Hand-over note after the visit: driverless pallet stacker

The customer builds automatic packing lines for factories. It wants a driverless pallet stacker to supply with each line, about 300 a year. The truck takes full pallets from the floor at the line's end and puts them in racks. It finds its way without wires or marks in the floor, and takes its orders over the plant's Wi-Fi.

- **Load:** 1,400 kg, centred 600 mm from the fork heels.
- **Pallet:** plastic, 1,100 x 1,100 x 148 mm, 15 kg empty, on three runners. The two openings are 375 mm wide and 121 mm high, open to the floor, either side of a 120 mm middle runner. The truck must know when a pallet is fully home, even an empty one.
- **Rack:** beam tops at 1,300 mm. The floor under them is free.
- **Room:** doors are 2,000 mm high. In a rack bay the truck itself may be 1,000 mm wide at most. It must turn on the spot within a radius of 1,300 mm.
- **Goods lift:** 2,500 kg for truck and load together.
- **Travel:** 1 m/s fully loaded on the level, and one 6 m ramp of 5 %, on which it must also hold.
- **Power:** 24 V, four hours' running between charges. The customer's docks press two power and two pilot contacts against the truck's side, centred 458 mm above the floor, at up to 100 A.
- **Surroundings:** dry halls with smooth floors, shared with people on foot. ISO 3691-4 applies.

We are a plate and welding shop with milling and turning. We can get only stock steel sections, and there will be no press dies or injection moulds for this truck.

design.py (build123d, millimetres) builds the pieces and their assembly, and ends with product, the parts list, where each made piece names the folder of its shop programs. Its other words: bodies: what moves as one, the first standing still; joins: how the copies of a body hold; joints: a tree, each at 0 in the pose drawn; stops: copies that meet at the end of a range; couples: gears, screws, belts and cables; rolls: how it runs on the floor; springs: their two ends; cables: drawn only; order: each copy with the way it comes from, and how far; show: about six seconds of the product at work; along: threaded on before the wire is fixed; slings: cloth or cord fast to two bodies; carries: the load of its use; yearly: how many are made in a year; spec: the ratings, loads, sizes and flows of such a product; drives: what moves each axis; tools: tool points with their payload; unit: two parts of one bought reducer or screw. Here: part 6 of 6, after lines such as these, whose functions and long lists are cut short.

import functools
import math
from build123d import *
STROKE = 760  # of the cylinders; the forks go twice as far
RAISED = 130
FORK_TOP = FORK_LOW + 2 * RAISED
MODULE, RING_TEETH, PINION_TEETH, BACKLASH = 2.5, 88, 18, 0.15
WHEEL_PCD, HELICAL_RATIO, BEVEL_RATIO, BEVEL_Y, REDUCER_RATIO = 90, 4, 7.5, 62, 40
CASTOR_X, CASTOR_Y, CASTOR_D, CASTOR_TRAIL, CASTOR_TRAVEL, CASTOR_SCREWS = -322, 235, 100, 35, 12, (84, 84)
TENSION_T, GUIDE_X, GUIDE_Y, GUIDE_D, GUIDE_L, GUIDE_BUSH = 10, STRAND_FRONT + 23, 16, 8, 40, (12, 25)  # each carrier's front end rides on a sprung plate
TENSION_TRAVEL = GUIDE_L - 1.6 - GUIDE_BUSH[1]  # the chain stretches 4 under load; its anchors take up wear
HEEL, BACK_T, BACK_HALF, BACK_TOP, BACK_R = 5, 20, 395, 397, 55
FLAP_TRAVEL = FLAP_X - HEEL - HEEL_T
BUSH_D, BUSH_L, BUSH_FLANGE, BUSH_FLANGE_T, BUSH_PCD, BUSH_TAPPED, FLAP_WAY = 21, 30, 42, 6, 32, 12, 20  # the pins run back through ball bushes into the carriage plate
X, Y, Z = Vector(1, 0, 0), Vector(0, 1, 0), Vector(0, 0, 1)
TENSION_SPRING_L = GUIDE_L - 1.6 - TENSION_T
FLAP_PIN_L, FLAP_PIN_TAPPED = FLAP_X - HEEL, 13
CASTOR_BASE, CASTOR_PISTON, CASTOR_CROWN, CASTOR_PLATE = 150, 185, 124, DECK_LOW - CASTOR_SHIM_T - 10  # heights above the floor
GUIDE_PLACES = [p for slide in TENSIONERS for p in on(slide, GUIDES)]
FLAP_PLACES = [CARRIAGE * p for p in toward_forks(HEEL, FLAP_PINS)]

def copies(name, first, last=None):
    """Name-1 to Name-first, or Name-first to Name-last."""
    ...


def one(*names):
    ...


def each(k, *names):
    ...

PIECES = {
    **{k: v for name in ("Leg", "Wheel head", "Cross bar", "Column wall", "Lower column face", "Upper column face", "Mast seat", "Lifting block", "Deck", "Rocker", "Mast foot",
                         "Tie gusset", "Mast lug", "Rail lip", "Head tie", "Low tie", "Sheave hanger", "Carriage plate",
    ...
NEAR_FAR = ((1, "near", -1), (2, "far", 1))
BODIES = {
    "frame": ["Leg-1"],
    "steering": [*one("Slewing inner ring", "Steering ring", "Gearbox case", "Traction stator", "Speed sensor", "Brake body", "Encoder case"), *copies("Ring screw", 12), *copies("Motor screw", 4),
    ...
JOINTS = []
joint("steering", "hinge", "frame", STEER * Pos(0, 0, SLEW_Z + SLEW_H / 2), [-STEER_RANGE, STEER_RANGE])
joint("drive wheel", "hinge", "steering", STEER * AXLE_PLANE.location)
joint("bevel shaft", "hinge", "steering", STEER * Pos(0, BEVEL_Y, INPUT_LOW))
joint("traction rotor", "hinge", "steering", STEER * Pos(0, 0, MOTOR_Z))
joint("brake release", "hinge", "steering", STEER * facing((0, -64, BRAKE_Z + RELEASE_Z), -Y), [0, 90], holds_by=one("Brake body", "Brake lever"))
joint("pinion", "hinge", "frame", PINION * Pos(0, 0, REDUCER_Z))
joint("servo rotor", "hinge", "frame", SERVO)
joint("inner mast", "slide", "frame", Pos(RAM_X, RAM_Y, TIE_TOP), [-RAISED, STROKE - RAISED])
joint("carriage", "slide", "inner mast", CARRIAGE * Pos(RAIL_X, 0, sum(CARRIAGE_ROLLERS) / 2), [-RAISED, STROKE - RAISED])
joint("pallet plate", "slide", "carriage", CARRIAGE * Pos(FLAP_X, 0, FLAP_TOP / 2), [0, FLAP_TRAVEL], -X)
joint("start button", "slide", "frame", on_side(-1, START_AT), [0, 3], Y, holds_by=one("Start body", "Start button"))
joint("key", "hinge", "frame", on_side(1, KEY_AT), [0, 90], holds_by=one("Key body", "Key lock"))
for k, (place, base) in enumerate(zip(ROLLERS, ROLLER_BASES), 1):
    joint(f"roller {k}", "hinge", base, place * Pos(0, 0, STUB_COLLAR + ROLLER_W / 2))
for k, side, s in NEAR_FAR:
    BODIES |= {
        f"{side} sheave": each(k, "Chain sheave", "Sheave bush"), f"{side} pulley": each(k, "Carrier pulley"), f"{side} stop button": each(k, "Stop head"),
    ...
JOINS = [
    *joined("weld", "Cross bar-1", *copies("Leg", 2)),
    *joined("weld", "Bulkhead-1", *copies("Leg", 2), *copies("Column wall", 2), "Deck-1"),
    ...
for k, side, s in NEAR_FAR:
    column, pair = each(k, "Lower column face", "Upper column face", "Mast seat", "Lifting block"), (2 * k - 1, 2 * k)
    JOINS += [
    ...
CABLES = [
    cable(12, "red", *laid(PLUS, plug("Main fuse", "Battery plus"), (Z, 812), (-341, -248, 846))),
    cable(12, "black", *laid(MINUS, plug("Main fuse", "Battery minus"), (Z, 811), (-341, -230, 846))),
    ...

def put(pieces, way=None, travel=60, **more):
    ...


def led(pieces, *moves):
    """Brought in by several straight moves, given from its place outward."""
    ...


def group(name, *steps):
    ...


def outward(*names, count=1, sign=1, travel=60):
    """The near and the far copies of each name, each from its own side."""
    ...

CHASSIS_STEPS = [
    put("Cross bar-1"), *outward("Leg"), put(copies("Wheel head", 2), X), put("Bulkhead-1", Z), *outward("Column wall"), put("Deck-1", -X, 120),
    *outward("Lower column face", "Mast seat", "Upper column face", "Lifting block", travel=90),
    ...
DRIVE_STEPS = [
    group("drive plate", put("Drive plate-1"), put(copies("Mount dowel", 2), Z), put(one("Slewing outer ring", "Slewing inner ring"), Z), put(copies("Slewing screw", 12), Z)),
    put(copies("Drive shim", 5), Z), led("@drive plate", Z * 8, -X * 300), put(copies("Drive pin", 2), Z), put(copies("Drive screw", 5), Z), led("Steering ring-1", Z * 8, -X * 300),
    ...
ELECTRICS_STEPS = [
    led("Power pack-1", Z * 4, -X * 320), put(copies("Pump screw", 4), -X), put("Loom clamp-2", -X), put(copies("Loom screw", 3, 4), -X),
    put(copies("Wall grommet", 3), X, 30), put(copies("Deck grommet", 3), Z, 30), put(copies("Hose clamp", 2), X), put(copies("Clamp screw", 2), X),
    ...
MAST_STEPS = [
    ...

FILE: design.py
    group("inner mast", put("Head tie-1"), put(copies("Sheave hanger", 4), -Z), put("@near inner rail", X), put("@far inner rail", X), put("Low tie-1", -X), *outward("Carriage stop", sign=-1),
          put(copies("Rail washer", 2), Z), put(copies("Rail screw", 2), Z),
          *(put(f"@{side} sheave", -X, 120) for _, side, _ in NEAR_FAR), *outward("Sheave pin", travel=140), *outward("Carrier pulley", "Pulley washer", "Pulley bolt", sign=-1),
          *(step for k, _, s in NEAR_FAR for step in (put(f"Stub dowel-{k + 2}", s * Y), put(f"@roller {k + 2}", s * Y), put(f"Roller screw-{k + 2}", -s * Y))), put("@carriage", -Z, 640)),
    put("@inner mast", Z, 1250), put(copies("Ram screw", 2), Z),
    *(step for k, _, s in NEAR_FAR for step in (put(f"@roller {k}", X, 120), put(f"Stub dowel-{k}", s * Y, 140), put(f"Roller screw-{k}", s * Y, 140))),
    put(copies("Chain end", 4), in_place="threaded"),
    *(step for k, _, s in NEAR_FAR for step in (led(f"Anchor pin-{k}", -s * Y * 30, X * 400), led(f"Anchor pin-{k + 2}", -s * Y * 30, Z * 400, X * 400))), put(copies("Split pin", 4), in_place="opened"),
    put(copies("Cable carrier", 2), in_place="threaded"), *(led(f"Carrier bracket-{k}", X * 45, Z * 60, -s * Y * 70, X * 400) for k, _, s in NEAR_FAR),
    *(led(f"Carrier bracket-{k + 2}", -X * 22, -s * Y * 70, Z * 400, X * 400) for k, _, s in NEAR_FAR),
    led(copies("Bracket screw", 4), Z * 30, X * 45, Z * 100), put(copies("Bracket screw", 5, 8), Z, 400),
]
COVER_STEPS = [
    put("Battery-1", -X, 260), put(copies("Battery screw", 2), -X), put(copies("Battery screw", 3, 4), Z), put("Battery plug-1", Z, 40),
    group("hood", put("Hood-1"), put("Screen-1", -X), put(copies("Screen screw", 4), X)),
    put("@hood", -X, 260), put("Front cover-1", -X, 220), *outward("Cover washer", "Cover screw", count=4), put("Pallet-1", X, 1200),
]
ORDER = [*CHASSIS_STEPS, *DRIVE_STEPS, *ELECTRICS_STEPS, *MAST_STEPS, *COVER_STEPS]

product = {
    "name": "Slim driverless pallet stacker 1400 kg",
    "yearly": 300,
    "pieces": PIECES,
    "bodies": BODIES,
    "joins": JOINS,
    "joints": JOINTS,
    "stops": [
        *({"joint": "inner mast", "at": at, "between": one("Far ram", "Far cylinder")} for at in (-RAISED, STROKE - RAISED)),
        {"joint": "pallet plate", "at": 0, "between": one("Stop washer", "Plate bush")},
        {"joint": "pallet plate", "at": FLAP_TRAVEL, "between": one("Pallet plate", "Heel block")},
        *({"joint": f"{side} tensioner", "at": 0, "between": [f"Tension plate-{k}", "Anchor bar-1"]} for k, side, _ in NEAR_FAR),
        *({"joint": f"{side} tensioner", "at": TENSION_TRAVEL, "between": each(2 * k, "Guide bush", "Guide washer")} for k, side, _ in NEAR_FAR),
        *({"joint": f"{side} castor plunger", "at": at, "between": each(k, "Castor plunger", "Castor housing")} for k, side, _ in NEAR_FAR for at in (0, CASTOR_TRAVEL)),
    ],
    "couples": [
        {"follows": "pinion", "drive": "steering", "ratio": -RING_TEETH / PINION_TEETH, "between": one("Steering pinion", "Steering ring")},
        {"follows": "servo rotor", "drive": "pinion", "ratio": REDUCER_RATIO, "between": one("Reducer input", "Reducer output"), "unit": True},
        {"follows": "bevel shaft", "drive": "drive wheel", "ratio": BEVEL_RATIO, "between": one("Bevel shaft", "Gearbox output"), "unit": True},
        {"follows": "traction rotor", "drive": "bevel shaft", "ratio": -HELICAL_RATIO, "between": one("Gearbox input", "Bevel shaft"), "unit": True},
        {"follows": "carriage", "drive": "inner mast", "ratio": 1, "cable": True},
    ],
    "slings": [[f"Cable carrier-{k}", "frame", f"{side} tensioner"] for k, side, _ in NEAR_FAR],
    "springs": [
        *({"copy": f"Plate spring-{k}", "from": ["carriage", list(p.position + X * BUSH_FLANGE_T)], "to": ["pallet plate", list(p.position + X * FLAP_PIN_L)]} for k, p in enumerate(FLAP_PLACES, 1)),
        *({"copy": f"Tension spring-{k}", "from": [f"{side} tensioner", list(p.position + Z * TENSION_T)], "to": ["carriage", list(p.position + Z * (TENSION_T + TENSION_SPRING_L))]}
          for k, (side, p) in enumerate(zip(("near", "near", "far", "far"), GUIDE_PLACES), 1)),
        *({"copy": f"Castor spring-{k}", "from": ["frame", [CASTOR_X, s * CASTOR_Y, CASTOR_PLATE]], "to": [f"{side} castor plunger", [CASTOR_X, s * CASTOR_Y, CASTOR_PISTON]]} for k, side, s in NEAR_FAR),
    ],
    "drives": [
        {"joint": "steering", "by": one("Servo stator", "Servo rotor"), "rated": 200, "peak": 400, "speed": 90},  # 196:1 in all; the drive limits the peak to what the reducer bears
        {"joint": "drive wheel", "by": one("Traction stator", "Traction rotor"), "rated": 130, "peak": 390, "speed": 650, "brake": True},  # 30:1; 1.3 m/s
        {"joint": "inner mast", "by": one("Far cylinder", "Far ram"), "rated": 35000, "peak": 40000, "speed": 86},
    ],
    "tools": [{"on": "Fork-1", "at": [HEEL + 600, 0, FORK_TOP], "payload_kg": 1400}],
    "carries": [{"on": copies("Fork", 2), "newtons": 13700}],
    "rolls": {"along": [1, 0, 0], "driven_by": "drive wheel",
              "wheels": [["drive wheel", "Drive tyre-1"], *([f"load wheel {k}", f"Load tread-{k}"] for k in range(1, 5)), *([f"{side} castor wheel", f"Castor wheel-{k}"] for k, side, _ in NEAR_FAR)]},
    "cables": CABLES,
    "order": ORDER,
    "show": [
        {"move": {"steering": 60}, "seconds": 0.7},
        {"move": {"steering": -40}, "seconds": 1},
        {"move": {"steering": 0}, "seconds": 0.5},
        {"move": {"drive wheel": 300}, "seconds": 1.2},
        {"move": {"inner mast": STROKE - RAISED}, "seconds": 2},
        {"move": {"inner mast": 0}, "seconds": 1.5},
        {"move": {"drive wheel": 0}, "seconds": 1.2},
    ],
    "spec": {"grams": 730000, "volts": 24, "run_hours": 4},
}
